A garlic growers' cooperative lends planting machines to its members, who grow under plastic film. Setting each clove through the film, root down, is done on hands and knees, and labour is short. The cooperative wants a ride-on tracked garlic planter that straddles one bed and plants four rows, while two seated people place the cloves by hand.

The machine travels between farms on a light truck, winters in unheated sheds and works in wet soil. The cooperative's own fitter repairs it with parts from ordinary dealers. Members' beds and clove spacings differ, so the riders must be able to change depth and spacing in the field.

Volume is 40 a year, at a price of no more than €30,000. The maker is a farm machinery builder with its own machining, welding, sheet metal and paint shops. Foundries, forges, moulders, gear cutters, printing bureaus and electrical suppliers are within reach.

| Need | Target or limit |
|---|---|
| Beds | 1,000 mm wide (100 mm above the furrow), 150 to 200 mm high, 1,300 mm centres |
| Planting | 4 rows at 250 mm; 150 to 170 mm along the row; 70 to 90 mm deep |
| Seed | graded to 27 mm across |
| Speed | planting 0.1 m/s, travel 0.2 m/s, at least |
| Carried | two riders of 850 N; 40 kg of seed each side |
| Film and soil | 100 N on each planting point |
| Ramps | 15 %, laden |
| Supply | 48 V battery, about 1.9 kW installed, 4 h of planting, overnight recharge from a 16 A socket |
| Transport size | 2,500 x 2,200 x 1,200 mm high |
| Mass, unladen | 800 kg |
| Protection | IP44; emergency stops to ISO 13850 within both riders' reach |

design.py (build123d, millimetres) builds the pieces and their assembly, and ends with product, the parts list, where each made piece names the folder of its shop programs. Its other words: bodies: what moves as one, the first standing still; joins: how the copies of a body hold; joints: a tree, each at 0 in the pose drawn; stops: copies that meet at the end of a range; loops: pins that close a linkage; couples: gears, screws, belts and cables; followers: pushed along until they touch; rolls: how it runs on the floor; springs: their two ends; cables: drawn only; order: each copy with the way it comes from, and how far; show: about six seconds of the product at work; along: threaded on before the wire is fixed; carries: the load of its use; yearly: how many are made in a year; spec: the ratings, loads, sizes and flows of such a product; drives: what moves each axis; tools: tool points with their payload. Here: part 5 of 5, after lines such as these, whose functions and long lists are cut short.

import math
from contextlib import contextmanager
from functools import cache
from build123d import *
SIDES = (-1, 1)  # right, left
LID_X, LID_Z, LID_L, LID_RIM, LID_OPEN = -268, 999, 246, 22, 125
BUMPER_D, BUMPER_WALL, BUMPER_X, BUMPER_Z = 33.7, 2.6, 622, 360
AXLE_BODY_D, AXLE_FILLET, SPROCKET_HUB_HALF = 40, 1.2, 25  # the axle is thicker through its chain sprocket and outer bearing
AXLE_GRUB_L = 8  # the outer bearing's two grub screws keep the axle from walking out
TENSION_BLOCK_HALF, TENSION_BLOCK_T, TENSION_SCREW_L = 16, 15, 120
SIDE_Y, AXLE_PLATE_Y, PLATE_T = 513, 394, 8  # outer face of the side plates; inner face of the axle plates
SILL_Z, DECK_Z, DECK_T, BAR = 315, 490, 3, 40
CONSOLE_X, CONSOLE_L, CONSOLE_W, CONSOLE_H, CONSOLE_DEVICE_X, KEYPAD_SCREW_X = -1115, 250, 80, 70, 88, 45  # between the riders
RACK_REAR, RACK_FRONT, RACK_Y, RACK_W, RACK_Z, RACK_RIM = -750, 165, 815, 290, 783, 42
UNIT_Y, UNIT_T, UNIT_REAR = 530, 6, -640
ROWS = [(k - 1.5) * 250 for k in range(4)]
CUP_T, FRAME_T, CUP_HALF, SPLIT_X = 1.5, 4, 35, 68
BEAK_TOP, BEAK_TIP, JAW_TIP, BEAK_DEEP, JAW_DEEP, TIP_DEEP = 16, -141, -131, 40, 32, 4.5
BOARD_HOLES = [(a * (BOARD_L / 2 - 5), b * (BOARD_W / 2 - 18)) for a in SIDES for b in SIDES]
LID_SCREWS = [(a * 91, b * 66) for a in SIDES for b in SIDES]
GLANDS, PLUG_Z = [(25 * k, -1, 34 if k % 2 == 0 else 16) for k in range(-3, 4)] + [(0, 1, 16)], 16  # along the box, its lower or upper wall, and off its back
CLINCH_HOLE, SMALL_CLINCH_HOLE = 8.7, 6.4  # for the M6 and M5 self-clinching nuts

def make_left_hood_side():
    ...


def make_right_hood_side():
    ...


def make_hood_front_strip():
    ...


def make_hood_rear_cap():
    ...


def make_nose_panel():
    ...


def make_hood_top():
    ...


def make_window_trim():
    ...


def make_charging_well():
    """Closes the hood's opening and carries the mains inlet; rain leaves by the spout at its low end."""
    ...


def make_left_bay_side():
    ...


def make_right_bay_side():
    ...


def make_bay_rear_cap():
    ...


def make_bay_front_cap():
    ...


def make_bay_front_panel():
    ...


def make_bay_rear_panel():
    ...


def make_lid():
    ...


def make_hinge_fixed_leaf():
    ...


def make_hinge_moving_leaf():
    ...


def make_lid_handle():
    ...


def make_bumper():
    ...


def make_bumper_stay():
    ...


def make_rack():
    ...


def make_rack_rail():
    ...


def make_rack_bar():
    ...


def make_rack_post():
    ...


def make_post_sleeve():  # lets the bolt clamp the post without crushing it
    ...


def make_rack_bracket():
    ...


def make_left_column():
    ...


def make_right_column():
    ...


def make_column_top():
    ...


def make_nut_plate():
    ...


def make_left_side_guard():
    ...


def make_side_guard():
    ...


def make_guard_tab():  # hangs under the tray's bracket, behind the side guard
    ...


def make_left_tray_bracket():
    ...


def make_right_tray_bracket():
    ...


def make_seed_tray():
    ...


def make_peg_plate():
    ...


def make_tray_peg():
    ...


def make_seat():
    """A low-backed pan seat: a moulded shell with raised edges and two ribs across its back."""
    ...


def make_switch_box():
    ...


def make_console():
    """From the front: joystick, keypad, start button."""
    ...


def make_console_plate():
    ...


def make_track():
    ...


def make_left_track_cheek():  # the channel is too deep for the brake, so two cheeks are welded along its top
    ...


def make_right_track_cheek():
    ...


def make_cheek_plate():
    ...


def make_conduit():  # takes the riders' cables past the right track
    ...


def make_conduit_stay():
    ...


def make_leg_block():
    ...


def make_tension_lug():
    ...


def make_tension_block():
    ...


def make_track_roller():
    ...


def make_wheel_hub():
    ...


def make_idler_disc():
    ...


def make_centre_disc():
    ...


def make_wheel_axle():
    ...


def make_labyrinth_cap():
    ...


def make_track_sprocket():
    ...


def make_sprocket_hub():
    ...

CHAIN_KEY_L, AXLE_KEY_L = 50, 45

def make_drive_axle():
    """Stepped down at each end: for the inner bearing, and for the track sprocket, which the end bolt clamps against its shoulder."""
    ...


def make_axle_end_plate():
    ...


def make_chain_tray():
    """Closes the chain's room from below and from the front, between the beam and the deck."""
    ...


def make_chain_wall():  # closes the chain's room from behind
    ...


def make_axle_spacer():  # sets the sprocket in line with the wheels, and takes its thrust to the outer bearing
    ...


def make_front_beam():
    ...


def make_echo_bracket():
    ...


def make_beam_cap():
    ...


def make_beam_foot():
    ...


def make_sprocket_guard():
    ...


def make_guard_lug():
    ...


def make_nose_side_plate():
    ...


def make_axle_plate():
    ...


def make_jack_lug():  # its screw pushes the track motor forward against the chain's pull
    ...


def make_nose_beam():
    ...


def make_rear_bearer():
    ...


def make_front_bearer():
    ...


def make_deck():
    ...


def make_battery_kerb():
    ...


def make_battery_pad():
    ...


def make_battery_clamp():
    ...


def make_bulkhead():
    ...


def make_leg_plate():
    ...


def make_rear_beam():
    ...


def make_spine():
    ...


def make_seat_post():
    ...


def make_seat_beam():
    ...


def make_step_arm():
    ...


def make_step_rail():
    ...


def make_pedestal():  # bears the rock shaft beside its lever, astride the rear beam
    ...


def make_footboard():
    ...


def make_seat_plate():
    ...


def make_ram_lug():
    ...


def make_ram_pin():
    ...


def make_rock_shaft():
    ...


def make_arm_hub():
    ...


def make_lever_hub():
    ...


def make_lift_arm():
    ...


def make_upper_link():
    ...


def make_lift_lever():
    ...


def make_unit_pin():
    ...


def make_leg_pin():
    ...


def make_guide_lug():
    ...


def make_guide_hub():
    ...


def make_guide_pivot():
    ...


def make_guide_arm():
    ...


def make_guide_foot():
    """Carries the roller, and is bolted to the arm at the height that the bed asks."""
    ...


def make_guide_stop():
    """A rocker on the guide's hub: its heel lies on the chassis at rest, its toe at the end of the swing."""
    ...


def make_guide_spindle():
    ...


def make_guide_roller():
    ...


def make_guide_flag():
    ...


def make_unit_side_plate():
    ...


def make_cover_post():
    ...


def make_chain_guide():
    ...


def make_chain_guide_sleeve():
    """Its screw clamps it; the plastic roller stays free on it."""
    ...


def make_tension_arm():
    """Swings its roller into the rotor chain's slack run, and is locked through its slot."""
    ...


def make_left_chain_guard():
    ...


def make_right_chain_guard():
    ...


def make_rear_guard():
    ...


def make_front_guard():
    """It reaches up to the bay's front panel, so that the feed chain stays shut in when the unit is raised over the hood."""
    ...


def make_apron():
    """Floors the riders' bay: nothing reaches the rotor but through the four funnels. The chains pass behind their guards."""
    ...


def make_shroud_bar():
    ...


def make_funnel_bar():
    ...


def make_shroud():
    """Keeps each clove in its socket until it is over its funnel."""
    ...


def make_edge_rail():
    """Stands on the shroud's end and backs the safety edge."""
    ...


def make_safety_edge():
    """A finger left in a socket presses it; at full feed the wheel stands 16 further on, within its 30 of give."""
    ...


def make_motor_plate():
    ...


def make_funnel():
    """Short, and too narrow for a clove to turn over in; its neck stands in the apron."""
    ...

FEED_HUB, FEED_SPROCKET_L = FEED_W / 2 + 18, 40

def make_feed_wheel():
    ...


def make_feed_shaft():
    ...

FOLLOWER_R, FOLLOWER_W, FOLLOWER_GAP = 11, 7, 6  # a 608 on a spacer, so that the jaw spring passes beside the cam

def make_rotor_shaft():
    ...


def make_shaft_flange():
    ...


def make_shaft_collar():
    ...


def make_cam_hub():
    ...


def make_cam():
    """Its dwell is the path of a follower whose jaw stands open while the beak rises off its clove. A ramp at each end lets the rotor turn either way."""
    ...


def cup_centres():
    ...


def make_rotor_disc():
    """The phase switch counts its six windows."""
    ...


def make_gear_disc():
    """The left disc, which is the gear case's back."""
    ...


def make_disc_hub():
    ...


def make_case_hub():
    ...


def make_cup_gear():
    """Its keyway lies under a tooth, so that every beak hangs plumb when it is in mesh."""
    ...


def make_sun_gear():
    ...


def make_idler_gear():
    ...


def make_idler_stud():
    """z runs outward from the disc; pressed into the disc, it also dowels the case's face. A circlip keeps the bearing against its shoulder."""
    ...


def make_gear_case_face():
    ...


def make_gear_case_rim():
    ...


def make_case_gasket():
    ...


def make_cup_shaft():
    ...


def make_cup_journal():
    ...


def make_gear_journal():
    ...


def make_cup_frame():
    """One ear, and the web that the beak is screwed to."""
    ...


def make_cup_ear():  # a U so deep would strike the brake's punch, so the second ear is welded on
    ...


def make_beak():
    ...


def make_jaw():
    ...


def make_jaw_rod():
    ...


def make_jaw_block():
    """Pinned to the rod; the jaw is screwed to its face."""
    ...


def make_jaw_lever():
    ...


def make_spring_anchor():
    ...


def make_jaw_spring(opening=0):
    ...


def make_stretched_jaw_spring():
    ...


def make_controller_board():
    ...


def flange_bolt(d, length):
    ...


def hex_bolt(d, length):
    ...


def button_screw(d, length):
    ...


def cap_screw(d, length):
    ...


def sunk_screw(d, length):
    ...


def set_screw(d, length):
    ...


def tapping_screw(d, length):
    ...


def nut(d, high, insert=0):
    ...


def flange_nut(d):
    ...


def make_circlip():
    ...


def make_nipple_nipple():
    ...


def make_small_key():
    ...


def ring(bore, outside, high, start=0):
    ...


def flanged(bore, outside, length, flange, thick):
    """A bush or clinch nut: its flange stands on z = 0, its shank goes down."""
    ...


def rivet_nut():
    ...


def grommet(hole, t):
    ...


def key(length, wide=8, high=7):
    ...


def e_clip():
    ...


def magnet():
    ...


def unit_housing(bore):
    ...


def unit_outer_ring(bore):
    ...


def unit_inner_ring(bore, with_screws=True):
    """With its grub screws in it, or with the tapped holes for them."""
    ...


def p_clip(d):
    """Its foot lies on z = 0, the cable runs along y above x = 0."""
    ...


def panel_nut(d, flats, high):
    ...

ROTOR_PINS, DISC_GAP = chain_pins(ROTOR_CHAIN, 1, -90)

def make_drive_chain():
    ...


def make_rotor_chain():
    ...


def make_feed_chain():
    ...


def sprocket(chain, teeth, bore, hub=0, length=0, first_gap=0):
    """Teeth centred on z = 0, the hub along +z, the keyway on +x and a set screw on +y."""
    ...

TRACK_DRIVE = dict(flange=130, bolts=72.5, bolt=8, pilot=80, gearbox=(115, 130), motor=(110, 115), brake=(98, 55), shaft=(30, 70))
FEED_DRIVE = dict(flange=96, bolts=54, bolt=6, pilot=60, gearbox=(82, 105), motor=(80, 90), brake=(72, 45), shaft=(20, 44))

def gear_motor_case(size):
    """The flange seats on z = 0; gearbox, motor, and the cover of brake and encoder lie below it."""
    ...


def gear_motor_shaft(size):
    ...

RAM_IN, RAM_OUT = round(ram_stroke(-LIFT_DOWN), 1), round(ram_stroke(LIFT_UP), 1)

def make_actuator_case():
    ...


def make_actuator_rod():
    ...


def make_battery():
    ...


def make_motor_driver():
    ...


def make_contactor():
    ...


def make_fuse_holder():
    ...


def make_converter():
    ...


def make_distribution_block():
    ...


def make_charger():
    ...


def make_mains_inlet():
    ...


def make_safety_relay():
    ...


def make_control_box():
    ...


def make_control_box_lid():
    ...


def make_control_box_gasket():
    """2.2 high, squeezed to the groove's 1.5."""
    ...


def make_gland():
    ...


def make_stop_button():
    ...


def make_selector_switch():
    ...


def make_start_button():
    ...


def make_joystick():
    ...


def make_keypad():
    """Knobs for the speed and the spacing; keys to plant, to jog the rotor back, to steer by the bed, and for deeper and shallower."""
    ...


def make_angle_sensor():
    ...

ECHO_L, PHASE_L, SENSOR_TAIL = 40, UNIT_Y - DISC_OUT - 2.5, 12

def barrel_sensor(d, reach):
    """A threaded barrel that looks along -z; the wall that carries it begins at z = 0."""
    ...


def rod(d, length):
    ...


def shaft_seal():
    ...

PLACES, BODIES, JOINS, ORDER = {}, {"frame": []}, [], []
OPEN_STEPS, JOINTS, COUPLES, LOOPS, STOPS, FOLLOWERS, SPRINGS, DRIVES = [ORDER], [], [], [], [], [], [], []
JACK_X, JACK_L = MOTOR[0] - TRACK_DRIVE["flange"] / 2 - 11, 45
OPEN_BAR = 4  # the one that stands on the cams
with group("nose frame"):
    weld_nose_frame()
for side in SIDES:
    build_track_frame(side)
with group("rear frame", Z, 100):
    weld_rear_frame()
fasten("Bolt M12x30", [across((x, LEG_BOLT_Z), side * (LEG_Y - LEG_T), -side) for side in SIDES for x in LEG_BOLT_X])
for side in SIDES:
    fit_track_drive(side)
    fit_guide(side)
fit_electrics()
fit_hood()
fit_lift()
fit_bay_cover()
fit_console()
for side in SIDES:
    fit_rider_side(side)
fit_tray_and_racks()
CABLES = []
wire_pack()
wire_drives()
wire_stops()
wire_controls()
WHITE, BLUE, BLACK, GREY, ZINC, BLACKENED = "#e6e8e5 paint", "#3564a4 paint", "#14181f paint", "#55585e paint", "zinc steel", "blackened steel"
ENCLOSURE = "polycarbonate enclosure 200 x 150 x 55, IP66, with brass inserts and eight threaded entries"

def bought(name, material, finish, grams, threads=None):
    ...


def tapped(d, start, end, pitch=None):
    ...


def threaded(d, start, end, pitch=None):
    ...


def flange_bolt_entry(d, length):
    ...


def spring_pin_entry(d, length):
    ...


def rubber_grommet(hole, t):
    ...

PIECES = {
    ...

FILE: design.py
    "Follower washer": bought(f"spacer ring 8 x 12 x {FOLLOWER_GAP}", "steel", "steel", 3),
    "E clip": {"bought": "DIN6799 9"},
    "Magnet": bought("neodymium disc magnet 6 x 3, magnetised across its diameter", "steel", "nickel", 0.6),
    "Deck grommet": rubber_grommet(34, DECK_T),
    "Chassis grommet": rubber_grommet(34, PLATE_T),
    "Plate grommet": rubber_grommet(26, PLATE_T),
    "Unit grommet": rubber_grommet(26, UNIT_T),
    "Battery": bought("deep-cycle AGM battery 12 V 100 Ah, 330 x 172 x 215", "PP", "dark grey plastic", 29000),
    "Battery pad": bought("self-adhesive closed-cell foam strip 20 x 8, 280 long", "foam", "black rubber", 7),
    "Charger": bought("on-board battery charger 48 V 15 A, sealed, double insulated, with a mains lead and a fuse in its output lead", "aluminium", "light grey paint", 4000),
    "Mains inlet": bought("flanged mains inlet 16 A with spring flap, IP54", "PA6", "light grey plastic", 70),
    "Safety relay": bought("sealed two-channel safety relay 12 V, monitored manual reset, contactor feedback, 15 ms, output 3 A", "PA6", "yellow plastic", 280),
    "Motor driver": bought("brushless motor driver 48 V, 25 A, 50 A peak, CAN, with Hall inputs, enable input and brake output", "aluminium", "black anodised", 800),
    "Contactor": bought("contactor 48 V 150 A, coil 12 V 0.5 A, with mirror contact", "PA6", "black plastic", 430),
    "Fuse holder": bought("fuse holder with 100 A 58 V bolt-down fuse", "PA6", "red plastic", 120),
    "Converter": bought("DC converter 48 V to 12 V 5 A, potted, with remote on/off and a fuse in its input lead", "aluminium", "aluminium", 300),
    "Distribution block": bought("two-pole distribution block 150 A with four fused ways", "PA6", "black plastic", 350),
    "Control box": bought(ENCLOSURE, "PC", "light grey plastic", 330, [tapped(4, (*spot, 55), (*spot, 41)) for spot in LID_SCREWS] + [tapped(3, (*spot, 12), (*spot, 4)) for spot in BOARD_HOLES] + [tapped(16, (x, 75 * wall, z), (x, 67 * wall, z), 1.5) for x, wall, z in GLANDS]),
    "Control box lid": bought("lid for enclosure 200 x 150", "PC", "clear", 130),
    "Control box gasket": bought("lid gasket for enclosure 200 x 150, closed-cell foam 2 x 2.2", "foam", "black rubber", 1),
    "Safety edge": bought("pressure-sensitive safety edge 25 x 50, 794 long, 30 overtravel, self-adhesive, normally closed", "rubber EPDM", "yellow rubber", 480),
    "Gland": bought("cable gland M16, nylon, IP68", "PA6", "black plastic", 8, [threaded(16, 0, -8, 1.5)]),
    "Stop button": bought("sealed one-piece emergency stop, 22 mm, 40 mm head, twist release, 2 NC, with plug", "PA6", "red plastic", 60, [threaded(22, -1, -16, 1.5)]),
    "Key switch": bought("sealed one-piece key switch, 22 mm, off, neutral, run, two contacts, with plug", "PA6", "black plastic", 70, [threaded(22, -1, -16, 1.5)]),
    "Lift switch": bought("sealed one-piece selector, 22 mm, raise and lower, spring return to centre, with plug", "PA6", "black plastic", 50, [threaded(22, -1, -16, 1.5)]),
    "Start button": bought("sealed one-piece push button, 22 mm, 1 NO, with plug", "PA6", "green plastic", 45, [threaded(22, -1, -16, 1.5)]),
    "Joystick": bought("sealed Hall joystick, two axes, spring centred, CAN, 22 mm mounting, with plug", "PA6", "black plastic", 110, [threaded(22, -1, -16, 1.5)]),

    "Keypad": bought("sealed CAN keypad 120 x 56, five keys and two knobs, with plug", "PA6", "dark grey plastic", 140, [tapped(4, (s * KEYPAD_SCREW_X, 0, 0), (s * KEYPAD_SCREW_X, 0, 9)) for s in SIDES]),
    "Angle sensor": bought("Hall angle sensor 5 V, 0.5 to 4.5 V, IP67", "PA6", "black plastic", 25),
    "Height sensor": bought("ultrasonic distance sensor M18, 12 V, 30 to 400 mm, 0 to 10 V", "brass", "nickel", 50, [threaded(18, SENSOR_TAIL, -ECHO_L, 1)]),
    "Phase sensor": bought("inductive proximity switch M12, 12 V, NPN, range 4 mm on all metals", "brass", "nickel", 40, [threaded(12, SENSOR_TAIL, -PHASE_L, 1)]),
    "Panel nut M22": bought("switch nut M22x1.5, 27 across flats", "brass", "nickel", 7, [tapped(22, (0, 0, 0), (0, 0, 3), 1.5)]),
    "Panel nut M18": bought("sensor nut M18x1, 24 across flats", "brass", "nickel", 8, [tapped(18, (0, 0, 0), (0, 0, 4), 1)]),
    "Panel nut M12": bought("sensor nut M12x1, 17 across flats", "brass", "nickel", 5, [tapped(12, (0, 0, 0), (0, 0, 4), 1)]),
    "P-clip 18": bought("nylon P-clip for a bundle of 18 mm, M5", "PA6", "black plastic", 4),
    "P-clip 10": bought("nylon P-clip for a cable of 10 mm, M5", "PA6", "black plastic", 3),
    "Lock nut M8": {"bought": "ISO7040 M8"},
    "Bolt M5x10": flange_bolt_entry(5, 10),
    "Bolt M6x12": flange_bolt_entry(6, 12),
    "Bolt M6x20": flange_bolt_entry(6, 20),
    "Bolt M6x25": flange_bolt_entry(6, 25),
    "Bolt M8x16": flange_bolt_entry(8, 16),
    "Bolt M8x20": flange_bolt_entry(8, 20),
    "Bolt M8x25": flange_bolt_entry(8, 25),
    "Bolt M8x30": flange_bolt_entry(8, 30),
    "Bolt M10x20": flange_bolt_entry(10, 20),
    "Bolt M10x25": flange_bolt_entry(10, 25),
    "Bolt M10x40": flange_bolt_entry(10, 40),
    "Bolt M10x45": flange_bolt_entry(10, 45),
    "Bolt M12x30": flange_bolt_entry(12, 30),
    "Screw M3x8": {"bought": "ISO4762 M3x8", "finish": ZINC},
    "Screw M4x10": {"bought": "ISO4762 M4x10", "finish": ZINC},
    "Screw M4x16": {"bought": "ISO4762 M4x16", "finish": ZINC},
    "Screw M5x10": {"bought": "ISO4762 M5x10", "finish": ZINC},
    "Screw M6x10": {"bought": "ISO4762 M6x10", "finish": ZINC},
    "Screw M6x30": {"bought": "ISO4762 M6x30", "finish": ZINC},
    "Screw M6x65": {"bought": "ISO4762 M6x65", "finish": ZINC},
    "Screw M8x20": {"bought": "ISO4762 M8x20", "finish": ZINC},
    "Spring pin 4x18": spring_pin_entry(4, 18),
    "Spring pin 4x24": spring_pin_entry(4, 24),
    "Spring pin 6x32": spring_pin_entry(6, 32),
    "Spring pin 6x36": spring_pin_entry(6, 36),
    "Spring pin 6x40": spring_pin_entry(6, 40),
    "Spring pin 6x55": spring_pin_entry(6, 55),
    "Spring pin 10x50": spring_pin_entry(10, 50),
}


def copies(piece, shape):
    return [place * shape for place in PLACES[piece]]


if __name__ == "__main__":
    assembly = Compound(children=[
        *copies("Left hood side", make_left_hood_side()),  # Left hood side
        *copies("Right hood side", make_right_hood_side()),  # Right hood side
        *copies("Hood front strip", make_hood_front_strip()),  # Hood front strip
        *copies("Hood rear cap", make_hood_rear_cap()),  # Hood rear cap
        *copies("Left bay side", make_left_bay_side()),  # Left bay side
        *copies("Right bay side", make_right_bay_side()),  # Right bay side
        *copies("Bay rear cap", make_bay_rear_cap()),  # Bay rear cap
        *copies("Bay front cap", make_bay_front_cap()),  # Bay front cap
        *copies("Left tray bracket", make_left_tray_bracket()),  # Left tray bracket
        *copies("Right tray bracket", make_right_tray_bracket()),  # Right tray bracket
        *copies("Seed tray", make_seed_tray()),  # Seed tray
        *copies("Guide flag", make_guide_flag()),  # Guide flag
        *copies("Peg plate", make_peg_plate()),  # Peg plate
        *copies("Guard tab", make_guard_tab()),  # Guard tab
        *copies("Nose panel", make_nose_panel()),  # Nose panel
        *copies("Hood top", make_hood_top()),  # Hood top
        *copies("Bay front panel", make_bay_front_panel()),  # Bay front panel
        *copies("Bay rear panel", make_bay_rear_panel()),  # Bay rear panel
        *copies("Lid", make_lid()),  # Lid
        *copies("Bumper", make_bumper()),  # Bumper
        *copies("Bumper stay", make_bumper_stay()),  # Bumper stay
        *copies("Rack", make_rack()),  # Rack
        *copies("Rack rail", make_rack_rail()),  # Rack rail
        *copies("Rack post", make_rack_post()),  # Rack post
        *copies("Post sleeve", make_post_sleeve()),  # Post sleeve
        *copies("Rack bracket", make_rack_bracket()),  # Rack bracket
        *copies("Left column", make_left_column()),  # Left column
        *copies("Right column", make_right_column()),  # Right column
        *copies("Column top", make_column_top()),  # Column top
        *copies("Nut plate", make_nut_plate()),  # Nut plate
        *copies("Side guard", make_side_guard()),  # Side guard
        *copies("Left side guard", make_left_side_guard()),  # Left side guard
        *copies("Rack bar", make_rack_bar()),  # Rack bar
        *copies("Cheek plate", make_cheek_plate()),  # Cheek plate
        *copies("Conduit", make_conduit()),  # Conduit
        *copies("Conduit stay", make_conduit_stay()),  # Conduit stay
        *copies("Guard lug", make_guard_lug()),  # Guard lug
        *copies("Jack lug", make_jack_lug()),  # Jack lug
        *copies("Console plate", make_console_plate()),  # Console plate
        *copies("Front guard", make_front_guard()),  # Front guard
        *copies("Apron", make_apron()),  # Apron
        *copies("Edge rail", make_edge_rail()),  # Edge rail
        *copies("Left track cheek", make_left_track_cheek()),  # Left track cheek
        *copies("Right track cheek", make_right_track_cheek()),  # Right track cheek
        *copies("Leg block", make_leg_block()),  # Leg block
        *copies("Front beam", make_front_beam()),  # Front beam
        *copies("Echo bracket", make_echo_bracket()),  # Echo bracket
        *copies("Beam cap", make_beam_cap()),  # Beam cap
        *copies("Beam foot", make_beam_foot()),  # Beam foot
        *copies("Sprocket guard", make_sprocket_guard()),  # Sprocket guard
        *copies("Nose side plate", make_nose_side_plate()),  # Nose side plate
        *copies("Axle plate", make_axle_plate()),  # Axle plate
        *copies("Nose beam", make_nose_beam()),  # Nose beam
        *copies("Rear bearer", make_rear_bearer()),  # Rear bearer
        *copies("Front bearer", make_front_bearer()),  # Front bearer
        *copies("Chain wall", make_chain_wall()),  # Chain wall
        *copies("Deck", make_deck()),  # Deck
        *copies("Battery kerb", make_battery_kerb()),  # Battery kerb
        *copies("Bulkhead", make_bulkhead()),  # Bulkhead
        *copies("Leg plate", make_leg_plate()),  # Leg plate
        *copies("Rear beam", make_rear_beam()),  # Rear beam
        *copies("Spine", make_spine()),  # Spine
        *copies("Seat post", make_seat_post()),  # Seat post
        *copies("Seat beam", make_seat_beam()),  # Seat beam
        *copies("Step arm", make_step_arm()),  # Step arm
        *copies("Step rail", make_step_rail()),  # Step rail
        *copies("Pedestal", make_pedestal()),  # Pedestal
        *copies("Footboard", make_footboard()),  # Footboard
        *copies("Seat plate", make_seat_plate()),  # Seat plate
        *copies("Ram lug", make_ram_lug()),  # Ram lug
        *copies("Arm hub", make_arm_hub()),  # Arm hub
        *copies("Lever hub", make_lever_hub()),  # Lever hub
        *copies("Lift arm", make_lift_arm()),  # Lift arm
        *copies("Upper link", make_upper_link()),  # Upper link
        *copies("Lift lever", make_lift_lever()),  # Lift lever
        *copies("Guide lug", make_guide_lug()),  # Guide lug
        *copies("Guide hub", make_guide_hub()),  # Guide hub
        *copies("Guide stop", make_guide_stop()),  # Guide stop
        *copies("Unit side plate", make_unit_side_plate()),  # Unit side plate
        *copies("Cover post", make_cover_post()),  # Cover post
        *copies("Rear guard", make_rear_guard()),  # Rear guard
        *copies("Shroud bar", make_shroud_bar()),  # Shroud bar
        *copies("Funnel bar", make_funnel_bar()),  # Funnel bar
        *copies("Shroud", make_shroud()),  # Shroud
        *copies("Motor plate", make_motor_plate()),  # Motor plate
        *copies("Battery clamp", make_battery_clamp()),  # Battery clamp
        *copies("Axle end plate", make_axle_end_plate()),  # Axle end plate
        *copies("Chain tray", make_chain_tray()),  # Chain tray
        *copies("Left chain guard", make_left_chain_guard()),  # Left chain guard
        *copies("Right chain guard", make_right_chain_guard()),  # Right chain guard
        *copies("Tension lug", make_tension_lug()),  # Tension lug
        *copies("Wheel hub", make_wheel_hub()),  # Wheel hub
        *copies("Idler disc", make_idler_disc()),  # Idler disc
        *copies("Centre disc", make_centre_disc()),  # Centre disc
        *copies("Sprocket hub", make_sprocket_hub()),  # Sprocket hub
        *copies("Unit pin", make_unit_pin()),  # Unit pin
        *copies("Leg pin", make_leg_pin()),  # Leg pin
        *copies("Guide arm", make_guide_arm()),  # Guide arm
        *copies("Guide foot", make_guide_foot()),  # Guide foot
        *copies("Track sprocket", make_track_sprocket()),  # Track sprocket
        *copies("Cam", make_cam()),  # Cam
        *copies("Track roller", make_track_roller()),  # Track roller
        *copies("Tension block", make_tension_block()),  # Tension block
        *copies("Axle spacer", make_axle_spacer()),  # Axle spacer
        *copies("Cam hub", make_cam_hub()),  # Cam hub
        *copies("Tension arm", make_tension_arm()),  # Tension arm
        *copies("Gear case face", make_gear_case_face()),  # Gear case face
        *copies("Gear case rim", make_gear_case_rim()),  # Gear case rim
        *copies("Tray peg", make_tray_peg()),  # Tray peg
        *copies("Labyrinth cap", make_labyrinth_cap()),  # Labyrinth cap
        *copies("Ram pin", make_ram_pin()),  # Ram pin
        *copies("Guide spindle", make_guide_spindle()),  # Guide spindle
        *copies("Shaft flange", make_shaft_flange()),  # Shaft flange
        *copies("Shaft collar", make_shaft_collar()),  # Shaft collar
        *copies("Idler stud", make_idler_stud()),  # Idler stud
        *copies("Chain guide sleeve", make_chain_guide_sleeve()),  # Chain guide sleeve
        *copies("Drive axle", make_drive_axle()),  # Drive axle
        *copies("Rock shaft", make_rock_shaft()),  # Rock shaft
        *copies("Feed shaft", make_feed_shaft()),  # Feed shaft
        *copies("Rotor shaft", make_rotor_shaft()),  # Rotor shaft
        *copies("Wheel axle", make_wheel_axle()),  # Wheel axle
        *copies("Cup gear", make_cup_gear()),  # Cup gear
        *copies("Sun gear", make_sun_gear()),  # Sun gear
        *copies("Idler gear", make_idler_gear()),  # Idler gear
        *copies("Guide pivot", make_guide_pivot()),  # Guide pivot
        *copies("Cup shaft", make_cup_shaft()),  # Cup shaft
        *copies("Cup journal", make_cup_journal()),  # Cup journal
        *copies("Gear journal", make_gear_journal()),  # Gear journal
        *copies("Cup frame", make_cup_frame()),  # Cup frame
        *copies("Cup ear", make_cup_ear()),  # Cup ear
        *copies("Beak", make_beak()),  # Beak
        *copies("Jaw", make_jaw()),  # Jaw
        *copies("Jaw rod", make_jaw_rod()),  # Jaw rod
        *copies("Jaw block", make_jaw_block()),  # Jaw block
        *copies("Jaw lever", make_jaw_lever()),  # Jaw lever
        *copies("Spring anchor", make_spring_anchor()),  # Spring anchor
        *copies("Jaw spring", make_jaw_spring()),  # Jaw spring
        *copies("Stretched jaw spring", make_stretched_jaw_spring()),  # Stretched jaw spring
        *copies("Rotor disc", make_rotor_disc()),  # Rotor disc
        *copies("Gear disc", make_gear_disc()),  # Gear disc
        *copies("Disc hub", make_disc_hub()),  # Disc hub
        *copies("Case hub", make_case_hub()),  # Case hub
        *copies("Case gasket", make_case_gasket()),  # Case gasket
        *copies("Feed wheel", make_feed_wheel()),  # Feed wheel
        *copies("Guide roller", make_guide_roller()),  # Guide roller
        *copies("Chain guide", make_chain_guide()),  # Chain guide
        *copies("Funnel", make_funnel()),  # Funnel
        *copies("Switch box", make_switch_box()),  # Switch box
        *copies("Console", make_console()),  # Console
        *copies("Charging well", make_charging_well()),  # Charging well
        *copies("Controller board", make_controller_board()),  # Controller board
        *copies("Track", make_track()),  # Track
        *copies("Seat", make_seat()),  # Seat
        *copies("Window trim", make_window_trim()),  # Window trim
        *copies("Hinge fixed leaf", make_hinge_fixed_leaf()),  # Hinge fixed leaf
        *copies("Hinge moving leaf", make_hinge_moving_leaf()),  # Hinge moving leaf
        *copies("Lid handle", make_lid_handle()),  # Lid handle
        *copies("Track motor", gear_motor_case(TRACK_DRIVE)),  # Track motor
        *copies("Track motor shaft", gear_motor_shaft(TRACK_DRIVE)),  # Track motor shaft
        *copies("Feed motor", gear_motor_case(FEED_DRIVE)),  # Feed motor
        *copies("Feed motor shaft", gear_motor_shaft(FEED_DRIVE)),  # Feed motor shaft
        *copies("Actuator case", make_actuator_case()),  # Actuator case
        *copies("Actuator rod", make_actuator_rod()),  # Actuator rod
        *copies("Drive chain", make_drive_chain()),  # Drive chain
        *copies("Rotor chain", make_rotor_chain()),  # Rotor chain
        *copies("Feed chain", make_feed_chain()),  # Feed chain
        *copies("Axle sprocket", sprocket("12B", 25, AXLE_BODY_D, 80, 40)),  # Axle sprocket
        *copies("Motor sprocket", sprocket("12B", 15, 30, 70, 35)),  # Motor sprocket
        *copies("Feed sprocket", sprocket("08B", 50, 25, 70, FEED_SPROCKET_L)),  # Feed sprocket
        *copies("Feed motor sprocket", sprocket("08B", 15, 20, 45, 28)),  # Feed motor sprocket
        *copies("Disc sprocket", sprocket("08B", 25, 41, first_gap=90 + DISC_GAP)),  # Disc sprocket
        *copies("Flange unit 40", unit_housing(40)),  # Flange unit 40
        *copies("Flange unit 40 outer ring", unit_outer_ring(40)),  # Flange unit 40 outer ring
        *copies("Flange unit 40 inner ring", unit_inner_ring(40, with_screws=False)),  # Flange unit 40 inner ring
        *copies("Flange unit 40 grub screw", set_screw(8, AXLE_GRUB_L)),  # Flange unit 40 grub screw
        *copies("Flange unit 30", unit_housing(30)),  # Flange unit 30
        *copies("Flange unit 30 outer ring", unit_outer_ring(30)),  # Flange unit 30 outer ring
        *copies("Flange unit 30 inner ring", unit_inner_ring(30)),  # Flange unit 30 inner ring
        *copies("Flange unit 25", unit_housing(25)),  # Flange unit 25
        *copies("Flange unit 25 outer ring", unit_outer_ring(25)),  # Flange unit 25 outer ring
        *copies("Flange unit 25 inner ring", unit_inner_ring(25)),  # Flange unit 25 inner ring
        *copies("Bearing 6204 inner", ring(20, 28.6, 14)),  # Bearing 6204 inner
        *copies("Bearing 6204 outer", ring(29.2, 47, 14)),  # Bearing 6204 outer
        *copies("Bearing 6005 inner", ring(25, 32, 12)),  # Bearing 6005 inner
        *copies("Bearing 6005 outer", ring(32.6, 47, 12)),  # Bearing 6005 outer
        *copies("Bearing 6004 inner", ring(20, 27, 12)),  # Bearing 6004 inner
        *copies("Bearing 6004 outer", ring(27.6, 42, 12)),  # Bearing 6004 outer
        *copies("Bearing 608 inner", ring(8, 12.5, 7)),  # Bearing 608 inner
        *copies("Bearing 608 outer", ring(13.1, 22, 7)),  # Bearing 608 outer
        *copies("Wheel seal", shaft_seal()),  # Wheel seal
        *copies("Bush 20", flanged(20.05, 23, 10, 30, 1.5)),  # Bush 20
        *copies("Bush 12", flanged(12.05, 14, 6, 20, 1)),  # Bush 12
        *copies("Key 12x50", key(CHAIN_KEY_L, 12, 8)),  # Key 12x50
        *copies("Key 8x45", key(AXLE_KEY_L)),  # Key 8x45
        *copies("Key 8x80", key(80)),  # Key 8x80
        *copies("Key 8x40", key(40)),  # Key 8x40
        *copies("Key 6x14", make_small_key()),  # Key 6x14
        *copies("Jaw bush", flanged(12.1, 14, FRAME_T, 20, 1)),  # Jaw bush
        *copies("Conduit bush", flanged(25, BUMPER_D - 2 * BUMPER_WALL, 12, BUMPER_D, 3)),  # Conduit bush
        *copies("Circlip", make_circlip()),  # Circlip
        *copies("Grease nipple", make_nipple_nipple()),  # Grease nipple
        *copies("Flange nut M6", flange_nut(6)),  # Flange nut M6
        *copies("Flange nut M8", flange_nut(8)),  # Flange nut M8
        *copies("Bolt M14x45", hex_bolt(14, 45)),  # Bolt M14x45
        *copies("Jack screw", hex_bolt(8, JACK_L)),  # Jack screw
        *copies("Nut M8", nut(8, 6.8)),  # Nut M8
        *copies("Beak screw", button_screw(5, 8)),  # Beak screw
        *copies("Funnel screw", button_screw(5, 12)),  # Funnel screw
        *copies("Sunk screw M8x60", sunk_screw(8, 60)),  # Sunk screw M8x60
        *copies("Sunk screw M8x70", sunk_screw(8, 70)),  # Sunk screw M8x70
        *copies("Bolt M14x40", hex_bolt(14, 40)),  # Bolt M14x40
        *copies("Tension screw", hex_bolt(10, TENSION_SCREW_L)),  # Tension screw
        *copies("Cover screw", button_screw(6, 10)),  # Cover screw
        *copies("Nose screw", button_screw(6, 16)),  # Nose screw
        *copies("Rim screw", sunk_screw(5, 40)),  # Rim screw
        *copies("Hood screw", button_screw(6, 10)),  # Hood screw
        *copies("Set screw M6x10", set_screw(6, 10)),  # Set screw M6x10
        *copies("Tapping screw", tapping_screw(4.2, 25)),  # Tapping screw
        *copies("Inlet screw", tapping_screw(4.2, 13)),  # Inlet screw
        *copies("Clamp rod", rod(8, 250)),  # Clamp rod
        *copies("Lock nut M14", nut(14, 12.8, 4.2)),  # Lock nut M14
        *copies("Lock nut M12", nut(12, 10.8, 3.6)),  # Lock nut M12
        *copies("Nut M10", nut(10, 8.4)),  # Nut M10
        *copies("Clinch nut", flanged(6, CLINCH_HOLE, 0.9, 11, 4)),  # Clinch nut
        *copies("Small clinch nut", flanged(5, SMALL_CLINCH_HOLE, 0.9, 8.7, 2)),  # Small clinch nut
        *copies("Rivet nut", rivet_nut()),  # Rivet nut
        *copies("Washer M10", ring(10.5, 30, 2.5)),  # Washer M10
        *copies("Follower washer", ring(8.1, 12, FOLLOWER_GAP)),  # Follower washer
        *copies("E clip", e_clip()),  # E clip
        *copies("Magnet", magnet()),  # Magnet
        *copies("Deck grommet", grommet(34, DECK_T)),  # Deck grommet
        *copies("Chassis grommet", grommet(34, PLATE_T)),  # Chassis grommet
        *copies("Plate grommet", grommet(26, PLATE_T)),  # Plate grommet
        *copies("Unit grommet", grommet(26, UNIT_T)),  # Unit grommet
        *copies("Battery", make_battery()),  # Battery
        *copies("Battery pad", make_battery_pad()),  # Battery pad
        *copies("Charger", make_charger()),  # Charger
        *copies("Mains inlet", make_mains_inlet()),  # Mains inlet
        *copies("Safety relay", make_safety_relay()),  # Safety relay
        *copies("Motor driver", make_motor_driver()),  # Motor driver
        *copies("Contactor", make_contactor()),  # Contactor
        *copies("Fuse holder", make_fuse_holder()),  # Fuse holder
        *copies("Converter", make_converter()),  # Converter
        *copies("Distribution block", make_distribution_block()),  # Distribution block
        *copies("Control box", make_control_box()),  # Control box
        *copies("Control box lid", make_control_box_lid()),  # Control box lid
        *copies("Control box gasket", make_control_box_gasket()),  # Control box gasket
        *copies("Safety edge", make_safety_edge()),  # Safety edge
        *copies("Gland", make_gland()),  # Gland
        *copies("Stop button", make_stop_button()),  # Stop button
        *copies("Key switch", make_selector_switch()),  # Key switch
        *copies("Lift switch", make_selector_switch()),  # Lift switch
        *copies("Start button", make_start_button()),  # Start button
        *copies("Joystick", make_joystick()),  # Joystick
        *copies("Keypad", make_keypad()),  # Keypad
        *copies("Angle sensor", make_angle_sensor()),  # Angle sensor
        *copies("Height sensor", barrel_sensor(18, ECHO_L)),  # Height sensor
        *copies("Phase sensor", barrel_sensor(12, PHASE_L)),  # Phase sensor
        *copies("Panel nut M22", panel_nut(22, 27, 3)),  # Panel nut M22
        *copies("Panel nut M18", panel_nut(18, 24, 4)),  # Panel nut M18
        *copies("Panel nut M12", panel_nut(12, 17, 4)),  # Panel nut M12
        *copies("P-clip 18", p_clip(18)),  # P-clip 18
        *copies("P-clip 10", p_clip(10)),  # P-clip 10
        *copies("Lock nut M8", nut(8, 6.8, 2.4)),  # Lock nut M8
        *copies("Bolt M5x10", flange_bolt(5, 10)),  # Bolt M5x10
        *copies("Bolt M6x12", flange_bolt(6, 12)),  # Bolt M6x12
        *copies("Bolt M6x20", flange_bolt(6, 20)),  # Bolt M6x20
        *copies("Bolt M6x25", flange_bolt(6, 25)),  # Bolt M6x25
        *copies("Bolt M8x16", flange_bolt(8, 16)),  # Bolt M8x16
        *copies("Bolt M8x20", flange_bolt(8, 20)),  # Bolt M8x20
        *copies("Bolt M8x25", flange_bolt(8, 25)),  # Bolt M8x25
        *copies("Bolt M8x30", flange_bolt(8, 30)),  # Bolt M8x30
        *copies("Bolt M10x20", flange_bolt(10, 20)),  # Bolt M10x20
        *copies("Bolt M10x25", flange_bolt(10, 25)),  # Bolt M10x25
        *copies("Bolt M10x40", flange_bolt(10, 40)),  # Bolt M10x40
        *copies("Bolt M10x45", flange_bolt(10, 45)),  # Bolt M10x45
        *copies("Bolt M12x30", flange_bolt(12, 30)),  # Bolt M12x30
        *copies("Screw M3x8", cap_screw(3, 8)),  # Screw M3x8
        *copies("Screw M4x10", cap_screw(4, 10)),  # Screw M4x10
        *copies("Screw M4x16", cap_screw(4, 16)),  # Screw M4x16
        *copies("Screw M5x10", cap_screw(5, 10)),  # Screw M5x10
        *copies("Screw M6x10", cap_screw(6, 10)),  # Screw M6x10
        *copies("Screw M6x30", cap_screw(6, 30)),  # Screw M6x30
        *copies("Screw M6x65", cap_screw(6, 65)),  # Screw M6x65
        *copies("Screw M8x20", cap_screw(8, 20)),  # Screw M8x20
        *copies("Spring pin 4x24", ring(2.4, 4, 24)),  # Spring pin 4x24
        *copies("Spring pin 4x18", ring(2.4, 4, 18)),  # Spring pin 4x18
        *copies("Spring pin 6x32", ring(3.6, 6, 32)),  # Spring pin 6x32
        *copies("Spring pin 6x36", ring(3.6, 6, 36)),  # Spring pin 6x36
        *copies("Spring pin 6x40", ring(3.6, 6, 40)),  # Spring pin 6x40
        *copies("Spring pin 6x55", ring(3.6, 6, 55)),  # Spring pin 6x55
        *copies("Spring pin 10x50", ring(6, 10, 50)),  # Spring pin 10x50
    ])

BEAK_POINT = (cup_centres()[OPEN_BAR - 1][0] + SPLIT_X, ROWS[-1], cup_centres()[OPEN_BAR - 1][1] + BEAK_TIP)

product = {
    "name": "Ride-on tracked garlic planter",
    "yearly": 40,
    "pieces": PIECES,
    "bodies": BODIES,
    "joins": JOINS,
    "joints": JOINTS,
    "stops": STOPS,
    "loops": LOOPS,
    "couples": COUPLES,
    "followers": FOLLOWERS,
    "springs": SPRINGS,
    "rolls": {"along": [1, 0, 0], "wheels": [["right roller 1", "Track roller-1"], ["left roller 1", "Track roller-3"]], "driven_by": "right roller 1"},
    "drives": DRIVES,
    "tools": [{"on": f"Beak-{4 * OPEN_BAR}", "at": [round(v, 1) for v in BEAK_POINT], "payload_kg": 0.006}]  # one clove
             + [{"on": f"Rack-{k}", "at": [(RACK_REAR + RACK_FRONT) / 2, s * RACK_Y, RACK_Z], "payload_kg": 40} for k, s in enumerate(SIDES, 1)],
    "cables": CABLES,
    "order": ORDER,
    "show": [{"move": {"left track": 360, "right track": 360, "feed": 124}, "seconds": 4, "steady": True},
             {"move": {"lift": RAM_OUT, "lid": -LID_OPEN}, "seconds": 1.5}, {"move": {"lift": 0, "lid": 0}, "seconds": 1.5}],
    "carries": [{"on": [f"Seat-{k}"], "newtons": 850} for k in (1, 2)] + [{"on": [f"Rack-{k}"], "newtons": 400} for k in (1, 2)],
    "spec": {"size": [2117, 1920, 1189], "grams": 620000,
             "volts": 48, "watts": 1900, "ip": 44, "run_hours": 4,  # installed power; the hours are at planting load, and the splash rating is an estimate
             "loads": [{"on": f"Beak-{4 * OPEN_BAR}", "newtons": 100, "way": [0, 0, 1]}]},  # film and tilled soil
}
